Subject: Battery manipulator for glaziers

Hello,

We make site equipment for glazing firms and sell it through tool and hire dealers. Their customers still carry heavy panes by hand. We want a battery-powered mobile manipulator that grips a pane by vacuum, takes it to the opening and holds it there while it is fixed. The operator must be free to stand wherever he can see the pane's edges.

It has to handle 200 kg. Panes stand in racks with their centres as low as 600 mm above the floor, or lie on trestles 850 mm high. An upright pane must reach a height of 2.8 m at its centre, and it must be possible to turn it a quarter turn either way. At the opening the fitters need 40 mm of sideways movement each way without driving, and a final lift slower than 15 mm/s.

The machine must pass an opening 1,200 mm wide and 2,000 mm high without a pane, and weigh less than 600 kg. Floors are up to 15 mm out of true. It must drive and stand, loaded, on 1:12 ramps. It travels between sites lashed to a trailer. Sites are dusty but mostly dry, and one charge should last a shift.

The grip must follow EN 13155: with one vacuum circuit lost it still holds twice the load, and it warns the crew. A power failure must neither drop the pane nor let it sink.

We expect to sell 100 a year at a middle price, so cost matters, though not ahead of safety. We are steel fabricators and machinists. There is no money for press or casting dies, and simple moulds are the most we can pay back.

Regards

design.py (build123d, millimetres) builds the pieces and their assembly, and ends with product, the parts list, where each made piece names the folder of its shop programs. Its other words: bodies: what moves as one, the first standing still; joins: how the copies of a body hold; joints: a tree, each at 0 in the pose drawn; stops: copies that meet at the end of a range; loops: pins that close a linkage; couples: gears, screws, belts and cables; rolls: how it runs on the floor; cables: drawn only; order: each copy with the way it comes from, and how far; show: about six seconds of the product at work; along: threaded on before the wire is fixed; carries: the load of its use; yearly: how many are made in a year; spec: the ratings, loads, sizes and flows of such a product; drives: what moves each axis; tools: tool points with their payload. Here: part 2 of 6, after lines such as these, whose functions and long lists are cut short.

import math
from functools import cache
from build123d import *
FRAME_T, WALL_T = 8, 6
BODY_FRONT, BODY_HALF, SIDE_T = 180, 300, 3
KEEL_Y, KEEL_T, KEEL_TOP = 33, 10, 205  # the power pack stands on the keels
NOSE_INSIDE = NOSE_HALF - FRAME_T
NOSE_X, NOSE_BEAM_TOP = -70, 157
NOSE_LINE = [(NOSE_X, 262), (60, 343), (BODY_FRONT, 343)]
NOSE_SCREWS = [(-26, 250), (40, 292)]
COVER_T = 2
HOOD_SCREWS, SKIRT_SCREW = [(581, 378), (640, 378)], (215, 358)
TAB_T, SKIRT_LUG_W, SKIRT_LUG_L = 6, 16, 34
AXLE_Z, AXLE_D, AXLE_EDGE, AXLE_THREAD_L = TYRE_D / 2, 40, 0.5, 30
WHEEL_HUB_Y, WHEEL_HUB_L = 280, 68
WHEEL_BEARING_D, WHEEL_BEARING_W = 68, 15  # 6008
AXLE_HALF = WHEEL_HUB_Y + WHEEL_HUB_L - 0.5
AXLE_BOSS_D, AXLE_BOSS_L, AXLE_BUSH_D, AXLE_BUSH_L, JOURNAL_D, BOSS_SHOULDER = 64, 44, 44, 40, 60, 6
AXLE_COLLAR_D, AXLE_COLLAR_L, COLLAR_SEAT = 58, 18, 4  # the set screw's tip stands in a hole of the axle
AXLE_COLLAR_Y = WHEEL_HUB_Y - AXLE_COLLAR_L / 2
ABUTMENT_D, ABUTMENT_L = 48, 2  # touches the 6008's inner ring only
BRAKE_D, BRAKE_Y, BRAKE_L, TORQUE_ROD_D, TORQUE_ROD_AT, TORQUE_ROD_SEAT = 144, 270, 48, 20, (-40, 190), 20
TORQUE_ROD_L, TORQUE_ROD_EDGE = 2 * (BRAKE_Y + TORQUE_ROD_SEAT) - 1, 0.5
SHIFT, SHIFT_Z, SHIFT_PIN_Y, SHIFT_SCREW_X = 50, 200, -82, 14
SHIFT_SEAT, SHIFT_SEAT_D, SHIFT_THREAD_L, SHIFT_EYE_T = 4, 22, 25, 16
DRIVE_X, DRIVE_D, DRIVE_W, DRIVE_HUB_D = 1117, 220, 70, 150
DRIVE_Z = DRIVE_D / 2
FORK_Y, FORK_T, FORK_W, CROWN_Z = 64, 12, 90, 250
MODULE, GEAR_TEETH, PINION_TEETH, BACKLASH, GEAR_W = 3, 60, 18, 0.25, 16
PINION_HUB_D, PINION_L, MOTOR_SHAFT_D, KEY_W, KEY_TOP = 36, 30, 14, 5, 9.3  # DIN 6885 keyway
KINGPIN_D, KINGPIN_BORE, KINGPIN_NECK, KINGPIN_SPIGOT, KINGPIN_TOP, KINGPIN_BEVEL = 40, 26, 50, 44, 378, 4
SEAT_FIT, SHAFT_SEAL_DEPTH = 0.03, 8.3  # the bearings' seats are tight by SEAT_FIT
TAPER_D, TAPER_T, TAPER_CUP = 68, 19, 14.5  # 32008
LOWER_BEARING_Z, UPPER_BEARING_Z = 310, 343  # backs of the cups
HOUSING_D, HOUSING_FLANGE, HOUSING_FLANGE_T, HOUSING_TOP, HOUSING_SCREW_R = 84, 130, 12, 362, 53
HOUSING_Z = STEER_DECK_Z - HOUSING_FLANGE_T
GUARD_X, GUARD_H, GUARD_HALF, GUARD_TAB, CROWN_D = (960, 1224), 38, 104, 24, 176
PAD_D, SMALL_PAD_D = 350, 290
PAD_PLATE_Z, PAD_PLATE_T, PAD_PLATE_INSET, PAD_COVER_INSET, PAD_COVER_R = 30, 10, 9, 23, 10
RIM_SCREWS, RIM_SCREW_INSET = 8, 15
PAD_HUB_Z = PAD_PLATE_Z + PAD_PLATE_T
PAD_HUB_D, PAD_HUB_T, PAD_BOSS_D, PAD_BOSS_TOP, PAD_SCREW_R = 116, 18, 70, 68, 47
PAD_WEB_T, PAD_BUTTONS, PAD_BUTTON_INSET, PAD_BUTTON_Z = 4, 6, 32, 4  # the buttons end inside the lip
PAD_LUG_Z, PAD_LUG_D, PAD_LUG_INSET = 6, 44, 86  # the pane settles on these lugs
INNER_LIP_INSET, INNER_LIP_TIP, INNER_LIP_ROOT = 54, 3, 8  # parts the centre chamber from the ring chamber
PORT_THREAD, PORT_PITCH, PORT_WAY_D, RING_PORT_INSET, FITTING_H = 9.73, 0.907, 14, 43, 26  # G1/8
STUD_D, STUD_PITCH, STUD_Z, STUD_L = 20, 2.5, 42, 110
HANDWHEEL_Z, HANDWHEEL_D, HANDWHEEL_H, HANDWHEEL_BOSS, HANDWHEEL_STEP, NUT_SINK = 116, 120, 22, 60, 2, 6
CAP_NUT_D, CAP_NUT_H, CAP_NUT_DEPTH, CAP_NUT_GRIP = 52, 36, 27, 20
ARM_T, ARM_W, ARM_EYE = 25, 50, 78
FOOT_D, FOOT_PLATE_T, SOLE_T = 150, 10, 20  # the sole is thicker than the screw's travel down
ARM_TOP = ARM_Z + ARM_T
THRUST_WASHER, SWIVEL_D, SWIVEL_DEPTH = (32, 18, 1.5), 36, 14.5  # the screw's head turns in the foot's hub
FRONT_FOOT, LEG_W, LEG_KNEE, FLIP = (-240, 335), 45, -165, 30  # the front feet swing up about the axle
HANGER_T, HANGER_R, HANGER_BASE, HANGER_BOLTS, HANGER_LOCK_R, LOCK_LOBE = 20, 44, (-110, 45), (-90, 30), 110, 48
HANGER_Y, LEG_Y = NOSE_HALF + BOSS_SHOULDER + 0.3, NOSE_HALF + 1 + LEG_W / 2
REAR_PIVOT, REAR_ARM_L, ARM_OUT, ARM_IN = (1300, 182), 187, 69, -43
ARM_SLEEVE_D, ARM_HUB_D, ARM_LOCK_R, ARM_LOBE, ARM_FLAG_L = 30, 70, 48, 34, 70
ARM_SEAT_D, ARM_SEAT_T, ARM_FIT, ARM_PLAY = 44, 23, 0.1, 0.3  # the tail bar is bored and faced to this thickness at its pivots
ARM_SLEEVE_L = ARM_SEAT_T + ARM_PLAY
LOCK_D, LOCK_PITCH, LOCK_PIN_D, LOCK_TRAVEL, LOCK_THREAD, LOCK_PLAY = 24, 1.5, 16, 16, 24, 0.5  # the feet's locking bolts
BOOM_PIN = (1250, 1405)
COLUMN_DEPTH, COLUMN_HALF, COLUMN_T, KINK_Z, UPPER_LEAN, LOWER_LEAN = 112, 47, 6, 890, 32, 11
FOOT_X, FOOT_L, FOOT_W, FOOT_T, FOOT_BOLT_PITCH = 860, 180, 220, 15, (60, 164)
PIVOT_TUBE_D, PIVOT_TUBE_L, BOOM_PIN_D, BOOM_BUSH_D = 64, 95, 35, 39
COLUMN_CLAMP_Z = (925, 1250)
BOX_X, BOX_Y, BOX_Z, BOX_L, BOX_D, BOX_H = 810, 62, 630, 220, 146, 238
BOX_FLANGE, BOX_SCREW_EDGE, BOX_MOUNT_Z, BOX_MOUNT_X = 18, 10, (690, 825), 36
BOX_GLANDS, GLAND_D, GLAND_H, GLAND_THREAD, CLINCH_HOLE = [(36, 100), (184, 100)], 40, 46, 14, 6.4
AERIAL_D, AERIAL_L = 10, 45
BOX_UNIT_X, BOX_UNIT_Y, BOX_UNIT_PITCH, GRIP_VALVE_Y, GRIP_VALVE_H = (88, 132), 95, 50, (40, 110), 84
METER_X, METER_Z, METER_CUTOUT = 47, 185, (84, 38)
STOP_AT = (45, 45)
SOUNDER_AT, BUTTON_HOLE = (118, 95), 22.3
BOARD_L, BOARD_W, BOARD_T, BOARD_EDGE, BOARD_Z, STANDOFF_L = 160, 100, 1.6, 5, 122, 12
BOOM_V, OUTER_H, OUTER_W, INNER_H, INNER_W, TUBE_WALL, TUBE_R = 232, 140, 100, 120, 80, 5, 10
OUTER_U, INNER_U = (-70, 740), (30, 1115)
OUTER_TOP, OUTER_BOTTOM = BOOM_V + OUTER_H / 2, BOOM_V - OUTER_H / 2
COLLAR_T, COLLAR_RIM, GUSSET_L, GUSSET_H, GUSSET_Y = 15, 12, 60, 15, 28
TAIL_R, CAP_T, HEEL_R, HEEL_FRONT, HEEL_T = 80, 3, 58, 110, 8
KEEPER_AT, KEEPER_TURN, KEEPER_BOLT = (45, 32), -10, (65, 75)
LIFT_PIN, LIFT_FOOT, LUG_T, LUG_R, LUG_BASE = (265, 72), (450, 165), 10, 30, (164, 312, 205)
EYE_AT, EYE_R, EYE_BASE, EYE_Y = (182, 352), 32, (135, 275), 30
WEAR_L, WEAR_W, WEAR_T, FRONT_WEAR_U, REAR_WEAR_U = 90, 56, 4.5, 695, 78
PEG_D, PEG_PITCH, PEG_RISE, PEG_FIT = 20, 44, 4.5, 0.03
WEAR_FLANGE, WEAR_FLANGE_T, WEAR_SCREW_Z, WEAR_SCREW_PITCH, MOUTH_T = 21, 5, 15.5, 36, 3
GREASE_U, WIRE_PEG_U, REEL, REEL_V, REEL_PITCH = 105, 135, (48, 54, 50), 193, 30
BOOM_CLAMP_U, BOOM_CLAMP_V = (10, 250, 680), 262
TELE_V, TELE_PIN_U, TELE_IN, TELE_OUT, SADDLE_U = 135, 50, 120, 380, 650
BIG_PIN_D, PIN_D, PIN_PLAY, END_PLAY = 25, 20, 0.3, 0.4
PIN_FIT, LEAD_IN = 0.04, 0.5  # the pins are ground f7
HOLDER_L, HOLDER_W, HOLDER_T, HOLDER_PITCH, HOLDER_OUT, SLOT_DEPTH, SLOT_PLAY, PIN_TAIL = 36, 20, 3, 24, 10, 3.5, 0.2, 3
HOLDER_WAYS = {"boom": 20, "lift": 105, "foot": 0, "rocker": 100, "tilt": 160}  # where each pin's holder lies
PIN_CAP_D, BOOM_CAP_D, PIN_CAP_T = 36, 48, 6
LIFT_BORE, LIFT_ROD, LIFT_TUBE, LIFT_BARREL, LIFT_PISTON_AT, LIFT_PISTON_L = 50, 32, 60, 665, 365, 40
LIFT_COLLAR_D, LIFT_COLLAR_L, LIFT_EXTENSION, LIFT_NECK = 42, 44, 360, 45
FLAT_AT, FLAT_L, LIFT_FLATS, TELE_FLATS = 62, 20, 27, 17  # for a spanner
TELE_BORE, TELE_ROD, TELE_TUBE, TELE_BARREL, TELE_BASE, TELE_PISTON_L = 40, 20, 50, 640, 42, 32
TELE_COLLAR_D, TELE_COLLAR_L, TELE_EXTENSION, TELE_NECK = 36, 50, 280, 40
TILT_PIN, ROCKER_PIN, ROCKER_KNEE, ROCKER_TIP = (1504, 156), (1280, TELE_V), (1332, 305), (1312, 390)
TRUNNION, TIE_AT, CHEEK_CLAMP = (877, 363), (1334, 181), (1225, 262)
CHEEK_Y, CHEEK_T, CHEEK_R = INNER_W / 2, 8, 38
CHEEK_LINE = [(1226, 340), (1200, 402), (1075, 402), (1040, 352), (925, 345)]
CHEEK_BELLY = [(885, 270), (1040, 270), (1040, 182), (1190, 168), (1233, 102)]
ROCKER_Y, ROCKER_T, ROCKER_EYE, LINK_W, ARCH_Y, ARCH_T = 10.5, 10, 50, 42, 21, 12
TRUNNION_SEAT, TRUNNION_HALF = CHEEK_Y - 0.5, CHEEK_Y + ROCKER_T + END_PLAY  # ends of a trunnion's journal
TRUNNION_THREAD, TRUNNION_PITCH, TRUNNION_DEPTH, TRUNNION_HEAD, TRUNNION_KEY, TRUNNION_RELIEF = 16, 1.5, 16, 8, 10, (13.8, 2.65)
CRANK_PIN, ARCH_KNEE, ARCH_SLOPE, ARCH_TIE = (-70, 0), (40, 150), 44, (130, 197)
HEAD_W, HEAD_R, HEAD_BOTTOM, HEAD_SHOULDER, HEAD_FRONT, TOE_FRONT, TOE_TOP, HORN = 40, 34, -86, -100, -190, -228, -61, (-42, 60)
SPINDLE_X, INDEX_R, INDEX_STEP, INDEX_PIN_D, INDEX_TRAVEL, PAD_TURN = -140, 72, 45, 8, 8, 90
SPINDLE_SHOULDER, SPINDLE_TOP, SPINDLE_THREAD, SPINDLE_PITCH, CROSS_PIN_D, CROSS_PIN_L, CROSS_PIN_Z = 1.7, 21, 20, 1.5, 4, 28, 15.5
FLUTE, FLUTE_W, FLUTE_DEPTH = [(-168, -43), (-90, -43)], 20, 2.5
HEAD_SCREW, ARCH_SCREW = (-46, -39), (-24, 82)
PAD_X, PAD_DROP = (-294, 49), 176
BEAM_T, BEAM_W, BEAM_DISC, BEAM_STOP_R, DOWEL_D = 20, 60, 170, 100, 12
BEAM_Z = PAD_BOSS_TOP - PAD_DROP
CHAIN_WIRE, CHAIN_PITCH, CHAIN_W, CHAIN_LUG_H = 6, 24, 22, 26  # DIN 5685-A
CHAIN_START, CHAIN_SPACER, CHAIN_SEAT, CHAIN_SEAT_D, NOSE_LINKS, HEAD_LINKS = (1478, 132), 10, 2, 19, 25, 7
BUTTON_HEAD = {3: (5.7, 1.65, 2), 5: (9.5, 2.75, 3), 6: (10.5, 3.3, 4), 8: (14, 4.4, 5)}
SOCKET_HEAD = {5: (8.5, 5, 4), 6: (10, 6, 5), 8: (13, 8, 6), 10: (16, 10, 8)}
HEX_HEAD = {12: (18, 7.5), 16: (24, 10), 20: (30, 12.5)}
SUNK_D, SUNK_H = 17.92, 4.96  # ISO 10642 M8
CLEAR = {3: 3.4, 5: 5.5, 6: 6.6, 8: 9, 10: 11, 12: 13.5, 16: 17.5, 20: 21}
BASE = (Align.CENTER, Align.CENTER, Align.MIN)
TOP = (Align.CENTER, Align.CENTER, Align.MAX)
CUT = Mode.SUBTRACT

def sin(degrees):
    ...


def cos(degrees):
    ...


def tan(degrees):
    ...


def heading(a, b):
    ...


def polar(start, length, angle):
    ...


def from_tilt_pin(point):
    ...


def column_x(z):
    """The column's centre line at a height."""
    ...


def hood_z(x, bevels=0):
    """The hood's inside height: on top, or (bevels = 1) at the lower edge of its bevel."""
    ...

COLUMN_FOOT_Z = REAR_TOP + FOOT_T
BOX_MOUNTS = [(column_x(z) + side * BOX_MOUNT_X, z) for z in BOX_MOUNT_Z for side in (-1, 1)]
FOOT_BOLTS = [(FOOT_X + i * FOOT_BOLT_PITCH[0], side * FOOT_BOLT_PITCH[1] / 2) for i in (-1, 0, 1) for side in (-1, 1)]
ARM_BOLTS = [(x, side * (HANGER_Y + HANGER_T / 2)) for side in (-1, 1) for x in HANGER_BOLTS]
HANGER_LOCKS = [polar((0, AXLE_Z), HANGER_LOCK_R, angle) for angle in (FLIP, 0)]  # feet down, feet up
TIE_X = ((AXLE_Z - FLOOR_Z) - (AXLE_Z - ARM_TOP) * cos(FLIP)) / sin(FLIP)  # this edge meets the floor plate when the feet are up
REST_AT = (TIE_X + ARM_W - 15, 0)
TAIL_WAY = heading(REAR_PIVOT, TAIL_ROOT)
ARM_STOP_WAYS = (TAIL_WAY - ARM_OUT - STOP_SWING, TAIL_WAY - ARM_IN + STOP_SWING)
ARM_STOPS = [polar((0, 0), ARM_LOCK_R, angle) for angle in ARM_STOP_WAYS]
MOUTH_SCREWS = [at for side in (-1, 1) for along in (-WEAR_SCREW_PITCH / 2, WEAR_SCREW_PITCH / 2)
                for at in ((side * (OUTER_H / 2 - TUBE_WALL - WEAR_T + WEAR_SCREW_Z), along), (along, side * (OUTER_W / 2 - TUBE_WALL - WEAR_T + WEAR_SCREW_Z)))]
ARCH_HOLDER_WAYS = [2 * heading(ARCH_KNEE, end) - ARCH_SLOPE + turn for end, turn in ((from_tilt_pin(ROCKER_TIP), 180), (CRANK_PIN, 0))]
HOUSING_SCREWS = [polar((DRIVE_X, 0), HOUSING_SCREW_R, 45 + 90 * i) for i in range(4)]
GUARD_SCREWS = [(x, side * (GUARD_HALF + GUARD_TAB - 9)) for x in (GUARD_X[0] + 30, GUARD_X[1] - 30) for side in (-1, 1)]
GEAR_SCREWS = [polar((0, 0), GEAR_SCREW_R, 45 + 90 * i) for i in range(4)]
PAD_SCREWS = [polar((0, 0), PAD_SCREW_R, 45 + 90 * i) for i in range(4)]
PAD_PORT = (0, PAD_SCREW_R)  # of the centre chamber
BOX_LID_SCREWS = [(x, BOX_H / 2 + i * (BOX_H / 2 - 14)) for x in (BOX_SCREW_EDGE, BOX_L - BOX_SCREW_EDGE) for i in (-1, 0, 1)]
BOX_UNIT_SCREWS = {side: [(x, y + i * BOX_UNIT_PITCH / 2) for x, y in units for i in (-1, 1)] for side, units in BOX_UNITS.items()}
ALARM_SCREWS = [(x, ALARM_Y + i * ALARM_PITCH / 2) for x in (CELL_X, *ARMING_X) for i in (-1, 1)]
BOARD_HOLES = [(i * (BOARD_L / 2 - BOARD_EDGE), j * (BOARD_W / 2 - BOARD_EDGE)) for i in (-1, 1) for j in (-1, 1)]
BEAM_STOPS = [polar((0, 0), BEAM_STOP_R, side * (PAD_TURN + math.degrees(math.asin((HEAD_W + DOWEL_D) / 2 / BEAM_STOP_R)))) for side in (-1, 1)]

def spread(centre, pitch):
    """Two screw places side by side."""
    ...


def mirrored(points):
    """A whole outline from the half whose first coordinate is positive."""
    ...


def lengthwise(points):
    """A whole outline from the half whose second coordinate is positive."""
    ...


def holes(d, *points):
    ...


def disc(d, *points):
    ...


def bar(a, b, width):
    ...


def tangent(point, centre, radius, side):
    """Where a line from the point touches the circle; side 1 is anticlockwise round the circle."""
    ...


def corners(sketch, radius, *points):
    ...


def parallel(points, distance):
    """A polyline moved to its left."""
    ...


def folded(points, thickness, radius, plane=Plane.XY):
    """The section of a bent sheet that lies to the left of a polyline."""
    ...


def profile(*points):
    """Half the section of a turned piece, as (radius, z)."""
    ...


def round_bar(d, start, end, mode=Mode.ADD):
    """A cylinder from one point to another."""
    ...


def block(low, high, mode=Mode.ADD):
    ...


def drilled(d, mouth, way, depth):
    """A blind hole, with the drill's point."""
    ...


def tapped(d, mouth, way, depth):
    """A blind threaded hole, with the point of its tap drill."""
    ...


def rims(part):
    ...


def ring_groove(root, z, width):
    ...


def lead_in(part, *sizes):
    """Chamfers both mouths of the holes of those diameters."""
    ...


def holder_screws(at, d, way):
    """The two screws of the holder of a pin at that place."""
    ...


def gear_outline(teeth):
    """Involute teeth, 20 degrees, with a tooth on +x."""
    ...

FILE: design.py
def make_hood_tab():
    (x0, z), (x1, _) = HOOD_SCREWS
    with BuildPart() as tab:
        with BuildSketch() as outline:
            Polygon((x0 - 20, z - 18), (x1 + 20, z - 18), *((x, hood_z(x, 1) - 10) for x in (x1 + 20, x0 - 20)), align=None)
            fillet(outline.vertices().group_by(Axis.Y)[0], 12)
            holes(6, *HOOD_SCREWS)
        extrude(amount=TAB_T)
    return tab.part


def make_skirt_lug():
    """Stands up inside a side plate, and takes the screw at the hood's front corner."""
    with BuildPart() as lug:
        with BuildSketch():
            bar(SKIRT_SCREW, polar(SKIRT_SCREW, SKIRT_LUG_L, -60), SKIRT_LUG_W)
            holes(6, SKIRT_SCREW)
        extrude(amount=TAB_T)
    return lug.part


def make_nose_cover():
    line = [(BODY_FRONT - 1, NOSE_LINE[2][1]), *NOSE_LINE[1::-1], (NOSE_X, NOSE_BEAM_TOP + 0.5)]
    with BuildPart() as cover:
        extrude(folded(line, COVER_T, 3), amount=NOSE_INSIDE - 0.5, both=True)
    return cover.part


def make_nose_tab():
    slope = heading(*NOSE_LINE[:2])
    start = polar(polar(NOSE_LINE[0], 12, slope), COVER_T, slope - 90)
    with BuildPart() as tab:
        with BuildSketch() as outline:
            low = polar(start, 46, slope - 90)
            Polygon(start, low, polar(low, 125, slope), polar(start, 125, slope), align=None)
            corners(outline, 10, low, polar(low, 125, slope))
            holes(6, *NOSE_SCREWS)
        extrude(amount=TAB_T)
    return tab.part


# ================================================================ front axle
def make_axle():
    with BuildPart() as axle:
        Cylinder(AXLE_D / 2, 2 * AXLE_HALF)
        chamfer(rims(axle), AXLE_EDGE)
        for side in (-1, 1):
            tapped(STUD_D, (0, 0, side * AXLE_HALF), (0, 0, -side), AXLE_THREAD_L)
            drilled(8.2, (0, AXLE_D / 2, side * AXLE_COLLAR_Y), (0, -1, 0), COLLAR_SEAT)
        crown = (0, AXLE_D / 2, -SHIFT_PIN_Y)
        tapped(10, crown, (0, -1, 0), SHIFT_THREAD_L)
        with Locations(Location(Plane(crown, z_dir=(0, -1, 0)))):
            Cone(SHIFT_SEAT_D / 2, 0, SHIFT_SEAT_D / 2, align=BASE, mode=CUT)
    return axle.part


def sleeve(outside, bore, length, edge=0.5):
    with BuildPart() as part:
        Cylinder(outside / 2, length, align=BASE)
        Hole(bore / 2)
        chamfer(rims(part), edge)
    return part.part


def make_axle_collar():
    with BuildPart() as collar:
        Cylinder(AXLE_COLLAR_D / 2, AXLE_COLLAR_L - ABUTMENT_L, align=BASE)
        Cylinder(ABUTMENT_D / 2, AXLE_COLLAR_L, align=BASE)
        Hole((AXLE_D + 0.05) / 2)
        chamfer(rims(collar).group_by(Axis.Z)[0] + rims(collar).group_by(Axis.Z)[-1], 0.5)
        round_bar(8, (0, 0, AXLE_COLLAR_L / 2), (AXLE_COLLAR_D, 0, AXLE_COLLAR_L / 2), CUT)
    return collar.part


def make_torque_rod():
    """Keeps both wheel brakes from turning; it slides through the nose with the axle."""
    with BuildPart() as rod:
        Cylinder(TORQUE_ROD_D / 2, TORQUE_ROD_L)
        chamfer(rims(rod), TORQUE_ROD_EDGE)
    return rod.part


def make_wheel_spacer():
    return sleeve(ABUTMENT_D, AXLE_D + 0.5, WHEEL_HUB_L - 2 * WHEEL_BEARING_W)


def make_shift_spacer():
    """Its cone sits in the axle's countersink."""
    with BuildPart() as spacer:
        Cylinder(SHIFT_SEAT_D / 2, SHIFT_Z - SHIFT_EYE_T / 2 - (AXLE_Z + AXLE_D / 2 - SHIFT_SEAT), align=BASE)
        chamfer(rims(spacer).group_by(Axis.Z)[0], SHIFT_SEAT)
        Hole(10.5 / 2)
    return spacer.part


def make_cap_nut():
    """Domed M20 nut, turned by a hook spanner."""
    r = CAP_NUT_D / 2
    with BuildPart() as nut:
        Cylinder(r, CAP_NUT_H, align=BASE)
        fillet(rims(nut).group_by(Axis.Z)[-1], 16)
        chamfer(rims(nut).group_by(Axis.Z)[0], (CAP_NUT_D - ABUTMENT_D) / 2)
        revolve(profile((0, 0), (STUD_D / 2, 0), (STUD_D / 2, CAP_NUT_DEPTH - 4), (8.75, CAP_NUT_DEPTH - 4), (8.75, CAP_NUT_DEPTH + 1),
                        (0, CAP_NUT_DEPTH + 1 + 8.75 / tan(59))), Axis.Z, mode=CUT)
        for side in (-1, 1):
            drilled(6, (0, side * r, 12), (0, -side, 0), 6)
    return nut.part


# ================================================================ steering fork
def make_fork_crown():
    with BuildPart() as crown:
        with BuildSketch():
            Circle(CROWN_D / 2)
            holes(KINGPIN_SPIGOT + 0.3, (0, 0))
            holes(CLEAR[8], *GEAR_SCREWS)
        extrude(amount=FORK_T)
    return crown.part


def make_fork_leg():
    """Its slot takes the flats of the drive's axle."""
    top = CROWN_Z - DRIVE_Z
    with BuildPart() as leg:
        with BuildSketch() as outline:
            Polygon(*mirrored([(32, -30), (FORK_W / 2 - 4, top)]), align=None)
            fillet(outline.vertices().group_by(Axis.Y)[0], 14)
            with Locations((0, 14)):
                Rectangle(STUD_D + 0.4, 60, align=(Align.CENTER, Align.MAX), mode=CUT)
        extrude(amount=FORK_T)
    return leg.part


KINGPIN_SHOULDER = LOWER_BEARING_Z - TAPER_T - CROWN_Z
CUP_SEATS = [(SHAFT_SEAL_DEPTH, LOWER_BEARING_Z - HOUSING_Z), (UPPER_BEARING_Z - HOUSING_Z, HOUSING_TOP - HOUSING_Z)]


def kingpin(stock):
    """Hollow for the drive's leads; M40 x 1.5 at the top. stock: left on the lower bearing's seat for grinding."""
    top, r, bore, neck = KINGPIN_TOP - CROWN_Z, KINGPIN_D / 2, KINGPIN_BORE / 2, KINGPIN_NECK / 2 - 0.02
    seat, end = r + SEAT_FIT / 2 + stock, KINGPIN_SHOULDER + TAPER_T
    with BuildPart() as pin:
        revolve(profile((bore, 0), (KINGPIN_SPIGOT / 2, 0), (KINGPIN_SPIGOT / 2, FORK_T), (neck, FORK_T), (neck, KINGPIN_SHOULDER - 1),
                        (neck - 0.5, KINGPIN_SHOULDER), (seat, KINGPIN_SHOULDER), (seat, end), (r - 0.01, end + 1), (r - 0.01, top), (bore, top)), Axis.Z)
        chamfer(rims(pin).group_by(Axis.Z)[0].sort_by(SortBy.RADIUS)[-1], KINGPIN_BEVEL)  # groove for the weld
        chamfer(rims(pin).group_by(Axis.Z)[0].sort_by(SortBy.RADIUS)[:1] + rims(pin).group_by(Axis.Z)[-1], 1)
    return pin.part


def make_kingpin():
    return kingpin(0)


def kingpin_housing(stock):
    """stock: left in the cups' seats for grinding."""
    (seal, low), (high, top) = CUP_SEATS
    seat, waist, mouth = (TAPER_D - SEAT_FIT) / 2 - stock, TAPER_D / 2 - 3.5, SHAFT_SEAL_OD / 2
    with BuildPart() as housing:
        revolve(profile((mouth, 0), (HOUSING_FLANGE / 2, 0), (HOUSING_FLANGE / 2, HOUSING_FLANGE_T), (HOUSING_D / 2, HOUSING_FLANGE_T),
                        (HOUSING_D / 2, top), (seat, top), (seat, high), (waist, high), (waist, low), (seat, low), (seat, seal + 0.6),
                        (seat + 0.6, seal), (mouth, seal)), Axis.Z)
        chamfer(rims(housing).group_by(Axis.Z)[0] + rims(housing).group_by(Axis.Z)[-1], 0.5)
        with Locations(*((x - DRIVE_X, y, 0) for x, y in HOUSING_SCREWS)):
            Cylinder(5, HOUSING_FLANGE_T, align=BASE, mode=CUT)
    return housing.part


def make_kingpin_housing():
    return kingpin_housing(0)


def make_gear_guard():
    """Keeps fingers out of the steering gear; the fork's crown turns in its floor. z = 0 is the deck's underside."""
    line = mirrored([(GUARD_HALF + GUARD_TAB, 0), (GUARD_HALF, 0), (GUARD_HALF, COVER_T - GUARD_H)])
    with BuildPart() as guard:
        extrude(folded(line, COVER_T, 2, Plane.YZ.offset(GUARD_X[0])), amount=GUARD_X[1] - GUARD_X[0], dir=(1, 0, 0))
        with Locations(*GUARD_SCREWS):
            Hole(CLEAR[6] / 2)
        with Locations((DRIVE_X, 0)):
            Hole(CROWN_D / 2 + 2)
    return guard.part


def make_guard_end():
    with BuildPart() as end:
        with BuildSketch() as outline:
            Polygon(*mirrored([(GUARD_HALF, COVER_T - GUARD_H), (GUARD_HALF, -1)]), align=None)
            fillet(outline.vertices().group_by(Axis.Y)[0], 3)
        extrude(amount=COVER_T)
    return end.part


def make_steering_gear():
    with BuildPart() as gear:
        extrude(gear_outline(GEAR_TEETH), amount=GEAR_W)
        Hole(KINGPIN_NECK / 2)
        with Locations(*GEAR_SCREWS):
            Hole(4)
    return gear.part


def make_steering_pinion():
    with BuildPart() as pinion:
        extrude(gear_outline(PINION_TEETH), amount=GEAR_W)
        Cylinder(PINION_HUB_D / 2, PINION_L, align=BASE)
        Hole(MOTOR_SHAFT_D / 2)
        block((0, -KEY_W / 2, 0), (KEY_TOP, KEY_W / 2, PINION_L), CUT)
        round_bar(6, (0, 0, PINION_L - 7), (-PINION_HUB_D, 0, PINION_L - 7), CUT)
    return pinion.part


# ================================================================ pads and feet
def pad_ports(d):
    """Of the centre chamber and of the ring chamber."""
    return [PAD_PORT, (0, d / 2 - RING_PORT_INSET)]


def port_pins(d):
    with BuildPart() as pins:
        with Locations(*((*port, PAD_PLATE_Z) for port in pad_ports(d))):
            Cone(6.2, 6, PAD_WEB_T, align=TOP)
    return pins.part


def pad_seal(d):
    """Rubber face with two lips, buttons and friction lugs, vulcanised onto its plate.

    The inner lip seals either way, so centre and ring hold without each other. Both lips are squeezed by a quarter when the lugs bear.
    """
    r, plate, face, inner = d / 2, d / 2 - PAD_PLATE_INSET, PAD_PLATE_Z - PAD_WEB_T, d / 2 - INNER_LIP_INSET
    pins = port_pins(d)
    with BuildPart() as seal:
        with BuildSketch(Plane.XZ):
            with BuildLine():
                Polyline((r - 14, face), (inner + INNER_LIP_ROOT / 2, face), (inner + INNER_LIP_TIP / 2, 0), (inner - INNER_LIP_TIP / 2, 0),
                         (inner - INNER_LIP_ROOT / 2, face), (0, face), (0, PAD_PLATE_Z), (plate, PAD_PLATE_Z), (plate, PAD_PLATE_Z + 3),
                         (plate + 3, PAD_PLATE_Z + 3))
                ThreePointArc((plate + 3, PAD_PLATE_Z + 3), (r - 2, 20), (r, 5))
                Polyline((r, 5), (r, 0), (r - 4, 0))
                ThreePointArc((r - 4, 0), (r - 7, 14), (r - 14, face))
            make_face()
        revolve(axis=Axis.Z)
        with Locations((0, 0, PAD_BUTTON_Z)):
            with PolarLocations(r - PAD_BUTTON_INSET, PAD_BUTTONS):
                Cone(6, 9, face - PAD_BUTTON_Z, align=BASE)
        with Locations((0, 0, PAD_LUG_Z)):
            with Locations((0, 0), *(polar((0, 0), r - PAD_LUG_INSET, 360 * i / PAD_BUTTONS) for i in range(PAD_BUTTONS))):
                Cone(PAD_LUG_D / 2, PAD_LUG_D / 2 + 1, face - PAD_LUG_Z, align=BASE)
        add(pins, mode=CUT)
    return seal.part


def make_pad_seal():
    return pad_seal(PAD_D)


def make_small_pad_seal():
    return pad_seal(SMALL_PAD_D)


def rim_screws(d):
    return [polar((0, 0), d / 2 - RIM_SCREW_INSET, 360 * (i + 0.5) / RIM_SCREWS) for i in range(RIM_SCREWS)]


def pad_plate(d):
    with BuildPart() as plate:
        with BuildSketch():
            Circle(d / 2 - PAD_PLATE_INSET)
            holes(6, *PAD_SCREWS)
            holes(5, *rim_screws(d))
            holes(PORT_THREAD, *pad_ports(d))
        extrude(amount=PAD_PLATE_T)
    return plate.part


def make_pad_plate():
    return pad_plate(PAD_D)


def make_small_pad_plate():
    return pad_plate(SMALL_PAD_D)


def pad_cover(d):
    """A spun dish with a flange, drawn mouth up from its inside face."""
    r = d / 2 - PAD_COVER_INSET - COVER_T
    with BuildPart() as cover:
        with BuildSketch(Plane.XZ) as section:
            line = [(d / 2 - PAD_PLATE_INSET - 0.5, PAD_HUB_T), (r, PAD_HUB_T), (r, 0), (PAD_BOSS_D / 2 + 0.5, 0)]
            outside = parallel(line, COVER_T)
            Polygon(*line, *outside[::-1], align=None)
            for radius, at in ((PAD_COVER_R, line[2]), (PAD_COVER_R + COVER_T, outside[2]), (2 * COVER_T, line[1]), (COVER_T, outside[1])):
                corners(section, radius, at)
        revolve(axis=Axis.Z)
        with Locations(*rim_screws(d)):
            Hole(CLEAR[5] / 2)
        with Locations(*PAD_SCREWS):
            Hole(CLEAR[6] / 2)
        with Locations(*pad_ports(d)):
            Hole(PORT_WAY_D / 2)
    return cover.part


def make_pad_cover():
    return pad_cover(PAD_D)


def make_small_pad_cover():
    return pad_cover(SMALL_PAD_D)


def pad_hub(swivel):
    top = PAD_BOSS_TOP - PAD_HUB_Z
    with BuildPart() as hub:
        Cylinder(PAD_HUB_D / 2, PAD_HUB_T, align=BASE)
        Cylinder(PAD_BOSS_D / 2, top, align=BASE)
        if swivel:
            Cylinder(SWIVEL_D / 2, SWIVEL_DEPTH, align=BASE, mode=CUT)
        chamfer(rims(hub).group_by(Axis.Z)[0] + rims(hub).group_by(Axis.Z)[-1], 1)
        Hole((STUD_D + 0.2 * swivel) / 2)
        with Locations(*PAD_SCREWS):
            Hole(CLEAR[6] / 2)
        if not swivel:
            with Locations(PAD_PORT):
                Hole(PORT_WAY_D / 2)
    return hub.part


def make_pad_hub():
    return pad_hub(swivel=False)


def make_foot_hub():
    """Shuts in the head of the foot's screw, which turns on a thrust washer while the pad stands still."""
    return pad_hub(swivel=True)


def make_foot_plate():
    """Laser cut, and tapped for the foot's hub."""
    with BuildPart() as plate:
        Cylinder(FOOT_D / 2, FOOT_PLATE_T, align=BASE)
        chamfer(rims(plate), 1)
        with Locations(*PAD_SCREWS):
            Hole(3)
    return plate.part


def make_foot_sole():
    """Cut from rubber sheet and glued under its plate."""
    with BuildPart() as sole:
        Cylinder(FOOT_D / 2 - 1, SOLE_T, align=BASE)
    return sole.part


def make_handwheel():
    with BuildPart() as wheel:
        with Locations((0, 0, HANDWHEEL_STEP)):
            Cylinder(HANDWHEEL_D / 2, HANDWHEEL_H - HANDWHEEL_STEP, align=BASE)
        fillet(rims(wheel), 6)
        Cylinder(HANDWHEEL_BOSS / 2, HANDWHEEL_STEP, align=BASE)
        chamfer(rims(wheel).group_by(Axis.Z)[0], 1)
        with Locations((0, 0, HANDWHEEL_H)):
            Cylinder(CAP_NUT_D / 2 + 1, NUT_SINK, align=TOP, mode=CUT)
        Hole(STUD_D / 2)
    return wheel.part


def make_pad_collar():
    return sleeve(ARM_EYE - 2, CLEAR[20], HANDWHEEL_Z - PAD_BOSS_TOP - BEAM_T, 1)


def make_front_arm():
    """Both front feet's screws run in its tapped eyes; its tie passes under the nose."""
    with BuildPart() as arm:
        with BuildSketch():
            Polygon(*lengthwise([(TIE_X, LEG_Y), (TIE_X + ARM_W, LEG_Y)]), align=None)
            for side in (-1, 1):
                heel, knee, eye = ((x, side * y) for x, y in ((TIE_X + ARM_W - LEG_W / 2, LEG_Y), (LEG_KNEE, LEG_Y), FRONT_FOOT))
                bar(heel, knee, LEG_W)
                bar(knee, eye, LEG_W)
                disc(ARM_EYE, eye)
                holes(STUD_D, eye)
            holes(CLEAR[12], *ARM_BOLTS)
            holes(10, REST_AT)
        extrude(amount=ARM_T)
    return arm.part


def make_arm_hanger():
    """Hangs the front arm on an axle boss, and carries its plunger."""
    front, rear = HANGER_BASE
    with BuildPart() as hanger:
        with BuildSketch():
            Polygon((front, ARM_TOP), (rear, ARM_TOP), (rear + 10, AXLE_Z + 15), (0, AXLE_Z), (-HANGER_R, AXLE_Z - 6), (front, AXLE_Z - 16), align=None)
            disc(2 * HANGER_R, (0, AXLE_Z))
            bar((0, AXLE_Z), HANGER_LOCKS[0], LOCK_LOBE)
            holes(JOURNAL_D + 0.5, (0, AXLE_Z))
            holes(LOCK_D, HANGER_LOCKS[0])
        extrude(amount=HANGER_T)
        for x in HANGER_BOLTS:
            tapped(12, (x, ARM_TOP, HANGER_T / 2), (0, 1, 0), 18)
    return hanger.part


def make_rear_arm():
    """Swings about the origin between two dowels, and is pinned in or out; the near one lies turned over."""
    with BuildPart() as arm:
        with BuildSketch():
            bar((0, 0), (REAR_ARM_L, 0), ARM_W)
            disc(ARM_EYE, (0, 0), (REAR_ARM_L, 0))
            SlotArc(CenterArc((0, 0), ARM_LOCK_R, ARM_STOP_WAYS[0], ARM_STOP_WAYS[1] - ARM_STOP_WAYS[0]), ARM_LOBE)
            holes(STUD_D, (0, 0), (REAR_ARM_L, 0))
            holes(LOCK_PIN_D + LOCK_PLAY, *(polar((0, 0), ARM_LOCK_R, TAIL_WAY - angle) for angle in (ARM_IN, ARM_OUT)))
            holes(DOWEL_D - PEG_FIT, *ARM_STOPS)
        extrude(amount=ARM_T)
    return arm.part


def make_arm_sleeve():
    """The bolt clamps it to the arm, and it turns in the tail bar."""
    return sleeve(ARM_SLEEVE_D - ARM_FIT, STUD_D + 0.5, ARM_SLEEVE_L)


# ================================================================ column
def column_line(out, gap=0):
    """The column's front (out > 0) or rear edge, from the foot upward."""
    line = parallel([(column_x(z), z) for z in (COLUMN_FOOT_Z, KINK_Z, BOOM_PIN[1])], out)
    return [polar(line[0], (COLUMN_FOOT_Z + gap - line[0][1]) / cos(LOWER_LEAN), 90 - LOWER_LEAN), *line[1:]]


def make_column_side():
    front, rear = column_line(COLUMN_DEPTH / 2), column_line(-COLUMN_DEPTH / 2)
    with BuildPart() as side:
        with BuildSketch() as outline:
            Polygon(*front, *rear[::-1], align=None)
            corners(outline, 16, front[1])
            corners(outline, 10, rear[1])
            disc(COLUMN_DEPTH, BOOM_PIN)
            holes(PIVOT_TUBE_D + 0.4, BOOM_PIN)
            holes(6, *BOX_MOUNTS)
            holes(5, *((column_x(z), z) for z in COLUMN_CLAMP_Z))
        extrude(amount=COLUMN_T)
    return side.part


def column_strip(out):
    with BuildPart() as strip:
        extrude(folded(column_line(out), COLUMN_T, 10), amount=COLUMN_HALF - COLUMN_T, both=True)
    return strip.part


def make_column_front():
    return column_strip(COLUMN_DEPTH / 2 - COLUMN_T)


def make_column_back():
    return column_strip(-COLUMN_DEPTH / 2)


def make_column_cap():
    r = COLUMN_DEPTH / 2
    with BuildPart() as cap:
        with BuildSketch():
            Circle(r)
            Circle(r - CAP_T, mode=CUT)
            Rectangle(2 * r, r, align=(Align.CENTER, Align.MAX), mode=CUT)
        extrude(amount=COLUMN_HALF - COLUMN_T, both=True)
    return cap.part


def make_column_foot():
    with BuildPart() as foot:
        with BuildSketch():
            with Locations((FOOT_X, 0)):
                RectangleRounded(FOOT_L, FOOT_W, 12)
            holes(CLEAR[16], *FOOT_BOLTS)
            holes(20, (column_x(COLUMN_FOOT_Z), 0))  # vent
        extrude(amount=FOOT_T)
    return foot.part


def make_pivot_tube():
    return sleeve(PIVOT_TUBE_D, BOOM_BUSH_D, PIVOT_TUBE_L, 1)


# ================================================================ boxes (x along the machine, y outward, z up)
def box_shell(side):
    """Top, back and bottom of a box; side -1 holds the vacuum controls, side 1 the electrics."""
    line = [(side * BOX_D, BOX_H), (0, BOX_H), (0, 0), (side * BOX_D, 0)][::side]
    with BuildPart() as shell:
        extrude(folded(line, COVER_T, 2, Plane.YZ), amount=BOX_L, dir=(1, 0, 0))
        for x, z in BOX_MOUNTS:
            round_bar(CLEAR[6], (x - BOX_X, -5, z - BOX_Z), (x - BOX_X, 5, z - BOX_Z), CUT)
        for d, points in ((GLAND_D + 0.4, BOX_GLANDS), (CLEAR[5], BOX_UNIT_SCREWS[side]), (CLEAR[3], ALARM_SCREWS if side < 0 else [])):
            for x, y in points:
                round_bar(d, (x, side * y, -1), (x, side * y, 5), CUT)
        if side > 0:
            round_bar(BUTTON_HOLE, (*STOP_AT, BOX_H - 5), (*STOP_AT, BOX_H + 1), CUT)  # 22 mm push button
            round_bar(AERIAL_D + 2, (BOX_UNIT_X[0], BOX_UNIT_Y, -1), (BOX_UNIT_X[0], BOX_UNIT_Y, 5), CUT)
            for x, z in BOARD_HOLES:
                round_bar(CLEAR[3], (BOX_L / 2 + x, -1, BOARD_Z + z), (BOX_L / 2 + x, 5, BOARD_Z + z), CUT)
    return shell.part


def make_vacuum_box():
    return box_shell(-1)


def make_control_box():
    return box_shell(1)

def make_box_end():
    """End wall with the flange that the lid is screwed to; z = 0 is its middle."""
    with BuildPart() as end:
        extrude(folded([(BOX_FLANGE, BOX_D), (0, BOX_D), (0, COVER_T)], COVER_T, 2), amount=BOX_H / 2 - COVER_T, both=True)
        with Locations(*((0, COVER_T, side * (BOX_H / 2 - COVER_T)) for side in (-1, 1))):
            Box(10, 5, 5, mode=CUT)  # clears the shell's bends
        for x, z in BOX_LID_SCREWS[:3]:
            round_bar(CLINCH_HOLE, (x, BOX_D - 5, z - BOX_H / 2), (x, BOX_D + 1, z - BOX_H / 2), CUT)
    return end.part


def make_sounder_end():
    with BuildPart() as end:
        add(make_box_end())
        round_bar(BUTTON_HOLE, (-1, SOUNDER_AT[0], SOUNDER_AT[1] - BOX_H / 2), (5, SOUNDER_AT[0], SOUNDER_AT[1] - BOX_H / 2), CUT)
    return end.part


def box_lid(meters):
    with BuildPart() as lid:
        with BuildSketch():
            RectangleRounded(BOX_L, BOX_H, 3)
            holes(CLEAR[5], *((x - BOX_L / 2, z - BOX_H / 2) for x, z in BOX_LID_SCREWS))
            if meters:
                with Locations(*spread((0, METER_Z - BOX_H / 2), 2 * METER_X)):
                    Rectangle(*METER_CUTOUT, mode=CUT)
        extrude(amount=COVER_T)
    return lid.part


def make_vacuum_lid():
    return box_lid(meters=True)


def make_control_lid():
    return box_lid(meters=False)


def make_valve_board():
    with BuildPart() as board:
        with BuildSketch():
            Rectangle(BOARD_L, BOARD_W)
            holes(3.2, *BOARD_HOLES)
        extrude(amount=BOARD_T)
    return board.part


# ================================================================ boom
def boom_tube(height, width, ends):
    with BuildPart() as tube:
        with BuildSketch(Plane.YZ.offset(ends[0])):
            RectangleRounded(height, width, TUBE_R)
            RectangleRounded(height - 2 * TUBE_WALL, width - 2 * TUBE_WALL, TUBE_R - TUBE_WALL, mode=CUT)
        extrude(amount=ends[1] - ends[0])
    return tube.part


def make_outer_boom():
    with BuildPart() as tube:
        add(boom_tube(OUTER_H, OUTER_W, OUTER_U))
        round_bar(6, (GREASE_U, 0, 0), (GREASE_U, OUTER_H, 0), CUT)
        for u in BOOM_CLAMP_U:
            round_bar(5, (u, BOOM_CLAMP_V - BOOM_V, -OUTER_W), (u, BOOM_CLAMP_V - BOOM_V, OUTER_W), CUT)
    return tube.part


def make_inner_boom():
    with BuildPart() as tube:
        add(boom_tube(INNER_H, INNER_W, INNER_U))
        for u, _ in spread((REAR_WEAR_U, 0), PEG_PITCH):
            round_bar(PEG_D, (u, -INNER_H, 0), (u, INNER_H, 0), CUT)
            round_bar(PEG_D, (u, 0, -INNER_W), (u, 0, INNER_W), CUT)
        round_bar(5, (WIRE_PEG_U, -INNER_H, 0), (WIRE_PEG_U, 0, 0), CUT)
    return tube.part


def wear_outline():
    with BuildSketch() as outline:
        RectangleRounded(WEAR_L, WEAR_W, 4)
    return outline.sketch


def make_wear_pad():
    """Its own two pegs stand in the inner tube's wall. All eight pads are milled from thick stock to suit the measured tubes, within 0.5 of play."""
    with BuildPart() as pad:
        extrude(wear_outline(), amount=WEAR_T)
        with Locations(*spread((0, 0), PEG_PITCH)):
            Cylinder(PEG_D / 2 - 0.1, PEG_RISE, align=TOP)
    return pad.part


def make_mouth_pad():
    """Slides into the outer tube until its flange meets the collar; z = 0 is its running face."""
    with BuildPart() as pad:
        Box(WEAR_L, WEAR_W, WEAR_T, align=BASE)
        block((WEAR_L / 2, -WEAR_W / 2, 0), (WEAR_L / 2 + WEAR_FLANGE_T, WEAR_W / 2, WEAR_FLANGE))
        for y, _ in spread((0, 0), WEAR_SCREW_PITCH):
            round_bar(CLEAR[5], (0, y, WEAR_SCREW_Z), (WEAR_L, y, WEAR_SCREW_Z), CUT)
    return pad.part


def boom_ring(height, width, screw):
    with BuildSketch() as ring:
        with Locations((3, 0)):
            RectangleRounded(OUTER_H + 2 * COLLAR_RIM + 6, OUTER_W + 2 * COLLAR_RIM, 14)
        RectangleRounded(height, width, TUBE_R, mode=CUT)
        holes(screw, *MOUTH_SCREWS)
    return ring.sketch


def make_boom_collar():
    with BuildPart() as collar:
        extrude(boom_ring(OUTER_H + 0.3, OUTER_W + 0.3, 5), amount=COLLAR_T)
    return collar.part


def make_collar_gusset():
    """Braces the collar on top of the outer tube."""
    with BuildPart() as gusset:
        with BuildSketch():
            Polygon((0, 0), (0, GUSSET_H), (-GUSSET_L / 2, GUSSET_H), (-GUSSET_L, 3), (-GUSSET_L, 0), align=None)
        extrude(amount=WALL_T)
    return gusset.part


def make_mouth_plate():
    """One of two halves that clamp the flanges of the front pads to the collar."""
    with BuildPart() as plate:
        extrude(boom_ring(INNER_H + 6, INNER_W + 6, CLEAR[5]), amount=MOUTH_T / 2, both=True)
        split(bisect_by=Plane.XZ.offset(-0.5), keep=Keep.BOTTOM)
    return plate.part


def make_boom_tail():
    """Rolled cover over the boom's rear end."""
    u, v = OUTER_U[0], OUTER_TOP - TAIL_R
    with BuildPart() as tail:
        with BuildSketch():
            with Locations((u, v)):
                Circle(TAIL_R)
                Circle(TAIL_R - CAP_T, mode=CUT)
                Rectangle(TAIL_R, TAIL_R, align=(Align.MAX, Align.MIN), mode=Mode.INTERSECT)
            with Locations((u - TAIL_R, v)):
                Rectangle(CAP_T, v - OUTER_BOTTOM, align=(Align.MIN, Align.MAX))
        extrude(amount=OUTER_W / 2, both=True)
        for y, _ in spread((0, 0), REEL_PITCH):
            round_bar(CLEAR[5], (u - TAIL_R - 1, REEL_V, y), (u, REEL_V, y), CUT)
    return tail.part


def make_heel_plate():
    rear, front = (OUTER_U[0] - TAIL_R, OUTER_BOTTOM), (HEEL_FRONT, 30)
    with BuildPart() as heel:
        with BuildSketch() as outline:
            Polygon(rear, tangent(rear, (0, 0), HEEL_R, 1), tangent(front, (0, 0), HEEL_R, -1), front, (HEEL_FRONT, BOOM_V),
                    (OUTER_U[0] + 20, BOOM_V), (OUTER_U[0] + 20, OUTER_TOP), (rear[0], OUTER_TOP), align=None)
            corners(outline, TAIL_R, (rear[0], OUTER_TOP))
            corners(outline, 12, front, (HEEL_FRONT, BOOM_V), (OUTER_U[0] + 20, BOOM_V))
            Circle(HEEL_R)
            holes(BOOM_PIN_D, (0, 0))
            holes(PIN_D + PIN_PLAY, (TELE_PIN_U, TELE_V))
            holes(8, KEEPER_BOLT)
        extrude(amount=HEEL_T)
        lead_in(heel, BOOM_PIN_D)
    return heel.part


def make_keeper_plate():
    """Oval doubler on the boom pin, which also shuts in the telescope cylinder's pin."""
    with BuildPart() as keeper:
        with BuildSketch() as outline:
            with Locations(polar(KEEPER_AT, 106, KEEPER_TURN)):
                Circle(182)
            with Locations(polar(KEEPER_AT, -106, KEEPER_TURN)):
                Circle(182, mode=Mode.INTERSECT)
            fillet([v for v in outline.vertices() if math.dist(KEEPER_AT, (v.X, v.Y)) > 140], 42)
            holes(BOOM_PIN_D + PIN_PLAY, (0, 0))
            holes(CLEAR[8], KEEPER_BOLT)
            holes(5, *holder_screws((0, 0), BOOM_PIN_D, HOLDER_WAYS["boom"]))
        extrude(amount=HEEL_T)
    return keeper.part


def lug(a, b, centre, radius, hole):
    """A lug from the base a to b round a hole."""
    with BuildPart() as part:
        with BuildSketch():
            Polygon(a, b, tangent(b, centre, radius, 1), tangent(a, centre, radius, -1), align=None)
            disc(2 * radius, centre)
            holes(hole, centre)
        extrude(amount=LUG_T)
    return part.part


def make_lift_lug():
    u0, u1, v = LUG_BASE
    with BuildPart() as part:
        add(lug((u1, v), (u0, v), LIFT_PIN, LUG_R, BIG_PIN_D))
        lead_in(part, BIG_PIN_D)
        with Locations(*holder_screws(LIFT_PIN, BIG_PIN_D, HOLDER_WAYS["lift"])):
            Hole(2.5)
    return part.part


def make_lifting_eye():
    """For hoisting the boom alone."""
    return lug((EYE_BASE[0], OUTER_TOP), (EYE_BASE[1], OUTER_TOP), EYE_AT, EYE_R, PIN_D + PIN_PLAY)


def make_chain_lug():
    return lug((-12, 0), (12, 0), (0, CHAIN_LUG_H), 10, 8)


def make_cylinder_saddle():
    with BuildPart() as saddle:
        with BuildSketch():
            Circle(TELE_TUBE / 2 + 7)
            Rectangle(OUTER_BOTTOM - TELE_V, TELE_TUBE + 14, align=(Align.MIN, Align.CENTER))
            holes(TELE_TUBE + 0.4, (0, 0))
            with Locations((TELE_TUBE / 2, 0)):
                Rectangle(20, TELE_TUBE - 14, mode=CUT)
            with Locations((OUTER_BOTTOM - TELE_V, 0)):
                Rectangle(20, 2 * TELE_TUBE, align=(Align.MIN, Align.CENTER), mode=CUT)
        extrude(amount=WALL_T)
    return saddle.part


def make_nose_cheek():
    """Carries the tilt pin, the rocker and the tilt cylinder."""
    boss = 30
    with BuildPart() as cheek:
        with BuildSketch() as outline:
            Polygon(tangent(CHEEK_LINE[0], TILT_PIN, CHEEK_R, -1), *CHEEK_LINE, tangent(CHEEK_LINE[-1], TRUNNION, boss, 1), TRUNNION,
                    (CHEEK_BELLY[0][0], TRUNNION[1] - 20), *CHEEK_BELLY, tangent(CHEEK_BELLY[-1], TILT_PIN, CHEEK_R, 1), align=None)
            corners(outline, 14, *CHEEK_LINE[:4], *CHEEK_BELLY)
            disc(2 * CHEEK_R, TILT_PIN)
            disc(2 * boss, TRUNNION)
            holes(BIG_PIN_D, TILT_PIN, ROCKER_PIN)
            holes(PIN_D + 3, TRUNNION)
            holes(CLEAR[8], TIE_AT)
            holes(8, CHAIN_START)
            holes(5, CHEEK_CLAMP, *holder_screws(TILT_PIN, BIG_PIN_D, HOLDER_WAYS["tilt"]), *holder_screws(ROCKER_PIN, BIG_PIN_D, HOLDER_WAYS["rocker"]))
        extrude(amount=CHEEK_T)
        lead_in(cheek, BIG_PIN_D, PIN_D + 3)
    return cheek.part


def pin(d, length):
    """Ground pin, tapped M8 at both ends for its caps."""
    with BuildPart() as part:
        Cylinder(d / 2, length)
        chamfer(rims(part), 1)
        for side in (-1, 1):
            tapped(8, (0, 0, side * length / 2), (0, 0, -side), 18)
    return part.part


def held_pin(d, half):
    """Ground pin with a cap at its near end; a holder lies in the slot at its far end, so it turns only in its bushes."""
    slot = half - END_PLAY - SLOT_PLAY / 2
    with BuildPart() as part:
        round_bar(d - PIN_FIT, (0, 0, -half), (0, 0, slot + HOLDER_T + SLOT_PLAY + PIN_TAIL))
        chamfer(rims(part), 1)
        tapped(8, (0, 0, -half), (0, 0, 1), 18)
        block((d / 2 - SLOT_DEPTH, -d, slot), (d, d, slot + HOLDER_T + SLOT_PLAY), CUT)
    return part.part


def make_pin_holder():
    """Its screws lie on x = 0, and its edge toward -x stands in the pin's slot."""
    with BuildPart() as holder:
        with BuildSketch():
            with Locations((SLOT_PLAY - SLOT_DEPTH - HOLDER_OUT, 0)):
                RectangleRounded(HOLDER_W, HOLDER_L, 2, align=(Align.MIN, Align.CENTER))
            holes(CLEAR[5], (0, -HOLDER_PITCH / 2), (0, HOLDER_PITCH / 2))
        extrude(amount=HOLDER_T)
    return holder.part


BOOM_PIN_HALF = OUTER_W / 2 + 2 * HEEL_T + END_PLAY
LIFT_PIN_HALF = OUTER_W / 2 + LUG_T + END_PLAY
FOOT_PIN_HALF = KEEL_Y + KEEL_T + END_PLAY
CHEEK_PIN_HALF = CHEEK_Y + CHEEK_T + END_PLAY
LINK_PIN_HALF = ARCH_Y + ARCH_T + END_PLAY
EYE_PIN_HALF = EYE_Y + LUG_T + END_PLAY


def make_boom_pin():
    return held_pin(BOOM_PIN_D, BOOM_PIN_HALF)


def make_lift_pin():
    return held_pin(BIG_PIN_D, LIFT_PIN_HALF)


def make_foot_pin():
    return held_pin(BIG_PIN_D, FOOT_PIN_HALF)


def make_nose_pin():
    """For the head and for the rocker."""
    return held_pin(BIG_PIN_D, CHEEK_PIN_HALF)


def make_link_pin():
    return held_pin(PIN_D, LINK_PIN_HALF)


def make_eye_pin():
    return pin(PIN_D, 2 * EYE_PIN_HALF)


def make_cheek_tie():
    return pin(PIN_D, 2 * CHEEK_Y)


def pad_spindle(stock):
    """The beam lies on its head, and a pinned castle nut hangs it in the head; z = 0 is the head's top. stock: left for grinding."""
    with BuildPart() as spindle:
        round_bar(PIN_CAP_D, (0, 0, BEAM_Z - PIN_CAP_T), (0, 0, BEAM_Z))
        round_bar(BIG_PIN_D + 2 * stock, (0, 0, BEAM_Z), (0, 0, BEAM_Z + BEAM_T))
        round_bar(BIG_PIN_D + (2 * stock or -PIN_FIT), (0, 0, BEAM_Z + BEAM_T), (0, 0, SPINDLE_SHOULDER))
        chamfer(rims(spindle).group_by(Axis.Z)[-1], LEAD_IN)
        round_bar(SPINDLE_THREAD, (0, 0, SPINDLE_SHOULDER), (0, 0, SPINDLE_TOP))
        chamfer(rims(spindle).group_by(Axis.Z)[0] + rims(spindle).group_by(Axis.Z)[-1], 1)
        round_bar(CROSS_PIN_D, (0, -SPINDLE_THREAD, CROSS_PIN_Z), (0, SPINDLE_THREAD, CROSS_PIN_Z), CUT)
    return spindle.part


def make_pad_spindle():
    return pad_spindle(0)


def make_anchor_pin():
    with BuildPart() as part:
        Cylinder(PIN_D / 2, OUTER_W + 2 * HEEL_T - 2 * END_PLAY)
        chamfer(rims(part), 1)
    return part.part


def trunnion_blank():
    journal = TRUNNION_HALF - TRUNNION_SEAT
    with BuildPart() as part:
        Cylinder(TRUNNION_THREAD / 2, TRUNNION_DEPTH, align=TOP)
        Cylinder((PIN_D - PIN_FIT) / 2, journal, align=BASE)
        round_bar(PIN_CAP_D, (0, 0, journal), (0, 0, journal + TRUNNION_HEAD))
        chamfer(rims(part).group_by(Axis.Z)[0], 1)
        chamfer(rims(part).group_by(Axis.Z)[-1], 2)
        drilled(TRUNNION_KEY, (0, 0, journal + TRUNNION_HEAD), (0, 0, -1), TRUNNION_HEAD + 2)
    return part.part


def make_trunnion_pin():
    """Screwed one diameter deep into the cylinder's block. 40 kN of preload keeps its shoulder shut up to 160 N m; relief pressure asks 60."""
    root, width = TRUNNION_RELIEF
    with BuildPart() as part:
        add(trunnion_blank())
        add(ring_groove(root, -width, width), mode=CUT)
        hex_socket(TRUNNION_KEY + 0.1, TRUNNION_HALF - TRUNNION_SEAT + TRUNNION_HEAD, TRUNNION_HEAD - 1)
    return part.part


def pin_cap(d):
    with BuildPart() as cap:
        Cylinder(d / 2, PIN_CAP_T, align=BASE)
        chamfer(rims(cap).group_by(Axis.Z)[-1], 2)
        with Locations((0, 0, PIN_CAP_T)):
            CounterSinkHole(4.25, SUNK_D / 2, counter_sink_angle=90)
    return cap.part


def make_pin_cap():
    return pin_cap(PIN_CAP_D)


def make_boom_pin_cap():
    return pin_cap(BOOM_CAP_D)


def make_tilt_spacer():
    return sleeve(35, BIG_PIN_D + 0.2, CHEEK_Y - HEAD_W / 2 - 1.5 - END_PLAY)


def make_rocker_spacer():
    return sleeve(35, BIG_PIN_D + 0.2, CHEEK_Y - ROCKER_Y - ROCKER_T - END_PLAY)


def extension(d, length, thread, flats):
    with BuildPart() as rod:
        Cylinder(d / 2, length, align=BASE)
        tapped(thread, (0, 0, 0), (0, 0, 1), 2 * thread)
        tapped(thread, (0, 0, length), (0, 0, -1), 2 * thread)
        for side in (-1, 1):
            block((side * flats / 2, -d, FLAT_AT - FLAT_L / 2), (side * d, d, FLAT_AT + FLAT_L / 2), CUT)
    return rod.part


def make_lift_extension():
    return extension(LIFT_ROD, LIFT_EXTENSION, 20, LIFT_FLATS)


def make_telescope_extension():
    return extension(TELE_ROD, TELE_EXTENSION, 12, TELE_FLATS)


def make_lift_collar():
    return sleeve(LIFT_COLLAR_D, 20.5, LIFT_COLLAR_L, 1.5)


def make_telescope_collar():
    """Has a seat for the end of the nose chain."""
    with BuildPart() as collar:
        add(sleeve(TELE_COLLAR_D, 12.5, TELE_COLLAR_L, 1))
        round_bar(CHAIN_SEAT_D, (TELE_COLLAR_D / 2 - CHAIN_SEAT, 0, TELE_COLLAR_L / 2), (TELE_COLLAR_D, 0, TELE_COLLAR_L / 2), CUT)
        round_bar(8, (0, 0, TELE_COLLAR_L / 2), (TELE_COLLAR_D, 0, TELE_COLLAR_L / 2), CUT)
    return collar.part


# ================================================================ tilt linkage and head
def make_rocker():
    with BuildPart() as rocker:
        with BuildSketch():
            bar(ROCKER_PIN, ROCKER_KNEE, LINK_W)
            bar(ROCKER_KNEE, ROCKER_TIP, LINK_W)
            disc(ROCKER_EYE, ROCKER_PIN)
            holes(BIG_PIN_D + 3, ROCKER_PIN)
            holes(PIN_D + 3, ROCKER_TIP)
        extrude(amount=ROCKER_T)
        lead_in(rocker, BIG_PIN_D + 3, PIN_D + 3)
    return rocker.part


def link_tie(length):
    with BuildPart() as tie:
        Cylinder(PIN_D / 2, length)
    return tie.part


def make_rocker_tie():
    return link_tie(2 * ROCKER_Y)


def make_arch_tie():
    return link_tie(2 * ARCH_Y)


def make_arch():
    """The curved link from the rocker's tip to the head's crank pin."""
    tip, way = from_tilt_pin(ROCKER_TIP), Vector(cos(ARCH_SLOPE), sin(ARCH_SLOPE))
    with BuildPart() as arch:
        with BuildSketch():
            with BuildLine() as middle:
                TangentArc(ARCH_KNEE, CRANK_PIN, tangent=-way)
                TangentArc(ARCH_KNEE, tip, tangent=way)
            SlotArc(middle.wire(), LINK_W)
            holes(PIN_D, CRANK_PIN, tip)
            holes(8, ARCH_SCREW)
            for end, angle in zip((tip, CRANK_PIN), ARCH_HOLDER_WAYS):
                holes(5, *holder_screws(end, PIN_D, angle))
        extrude(amount=ARCH_T)
        lead_in(arch, PIN_D)
    return arch.part


def head_outline(stock=0):
    """stock: left on the faces that are milled."""
    heel = (-15, HEAD_BOTTOM - stock)
    with BuildSketch() as outline:
        Polygon((TOE_FRONT, HEAD_BOTTOM - stock), heel, tangent(heel, (0, 0), HEAD_R, 1), (0, 0), tangent((HORN[0] + 14, HORN[1]), (0, 0), HEAD_R, -1),
                (HORN[0] + 14, HORN[1]), (HORN[0] - 14, HORN[1]), (HEAD_SHOULDER, 12), (HEAD_SHOULDER, stock), (HEAD_FRONT, stock),
                (HEAD_FRONT, TOE_TOP + stock), (TOE_FRONT, TOE_TOP + stock), align=None)
        Circle(HEAD_R)
    return outline.sketch


def make_head():
    """Sketched in (x, z); its thickness lies along the tilt pin."""
    with BuildPart() as head:
        extrude(head_outline(), amount=HEAD_W / 2, both=True)
        Hole(BIG_PIN_D / 2 + 1.5)
        with Locations(CRANK_PIN):
            Hole(PIN_D / 2 + 1.5)
        round_bar(BIG_PIN_D + 3, (SPINDLE_X, HEAD_BOTTOM, 0), (SPINDLE_X, 0, 0), CUT)
        round_bar(16, (SPINDLE_X - INDEX_R, HEAD_BOTTOM, 0), (SPINDLE_X - INDEX_R, TOE_TOP, 0), CUT)
        lead_in(head, BIG_PIN_D + 3, PIN_D + 3)
        with BuildSketch(*(Plane.XY.offset(z) for z in (-HEAD_W / 2, HEAD_W / 2))):
            bar(*FLUTE, FLUTE_W)
        extrude(amount=FLUTE_DEPTH, both=True, mode=CUT)
        with Locations(*(Pos(*HEAD_SCREW) * Rot(turn, 0, 0) * Pos(0, 0, HEAD_W / 2) for turn in (0, 180))):
            CounterSinkHole(4, SUNK_D / 2, counter_sink_angle=90)
    return head.part


def make_pad_beam():
    """Turns on the spindle at the origin; the index pin drops into one of five holes."""
    ends = [(x - SPINDLE_X, 0) for x in PAD_X]
    with BuildPart() as beam:
        with BuildSketch():
            bar(*ends, BEAM_W)
            disc(ARM_EYE - 2, *ends)
            Circle(BEAM_DISC / 2)
            for stop in BEAM_STOPS:
                bar((0, 0), stop, 3 * DOWEL_D)
            holes(BIG_PIN_D - 0.03, (0, 0))
            holes(CLEAR[20], *ends)
            holes(DOWEL_D - PEG_FIT, *BEAM_STOPS)
            holes(INDEX_PIN_D + 0.5, *(polar((0, 0), INDEX_R, 180 + a) for a in range(-PAD_TURN, PAD_TURN + 1, INDEX_STEP)))
        extrude(amount=BEAM_T)
        lead_in(beam, BIG_PIN_D - 0.03, DOWEL_D - PEG_FIT)
    return beam.part


# ================================================================ standard parts
def hex_socket(key, top, depth):
    with Locations((0, 0, top)):
        add(Solid.extrude(Face(Wire.make_polygon([polar((0, 0), key / 2 / cos(30), 60 * i) for i in range(6)])), (0, 0, -depth)), mode=CUT)


@cache
def make_button_screw(d, length):
    across, high, key = BUTTON_HEAD[d]
    with BuildPart() as screw:
        with BuildSketch(Plane.XZ):
            with BuildLine():
                Polyline((0.35 * d, high), (0, high), (0, -length), (d / 2, -length), (d / 2, 0), (across / 2, 0), (across / 2, 0.15 * high))
                RadiusArc((across / 2, 0.15 * high), (0.35 * d, high), -0.6 * across)
            make_face()
        revolve(axis=Axis.Z)
        hex_socket(key, high, 0.6 * high)
    return screw.part


@cache
def make_socket_screw(d, length):
    across, high, key = SOCKET_HEAD[d]
    with BuildPart() as screw:
        Cylinder(across / 2, high, align=BASE)
        Cylinder(d / 2, length, align=TOP)
        hex_socket(key, high, 0.55 * high)
    return screw.part


@cache
def make_sunk_screw(length):
    with BuildPart() as screw:
        revolve(profile((0, 0), (SUNK_D / 2, 0), (4, -SUNK_H), (4, -length), (0, -length)), Axis.Z)
        hex_socket(5, 0, 3)
    return screw.part


@cache
def make_hex_bolt(d, length):
    flats, high = HEX_HEAD[d]
    with BuildPart() as bolt:
        with BuildSketch():
            RegularPolygon(flats / 2, 6, major_radius=False)
        extrude(amount=high)
        Cylinder(d / 2, length, align=TOP)
    return bolt.part
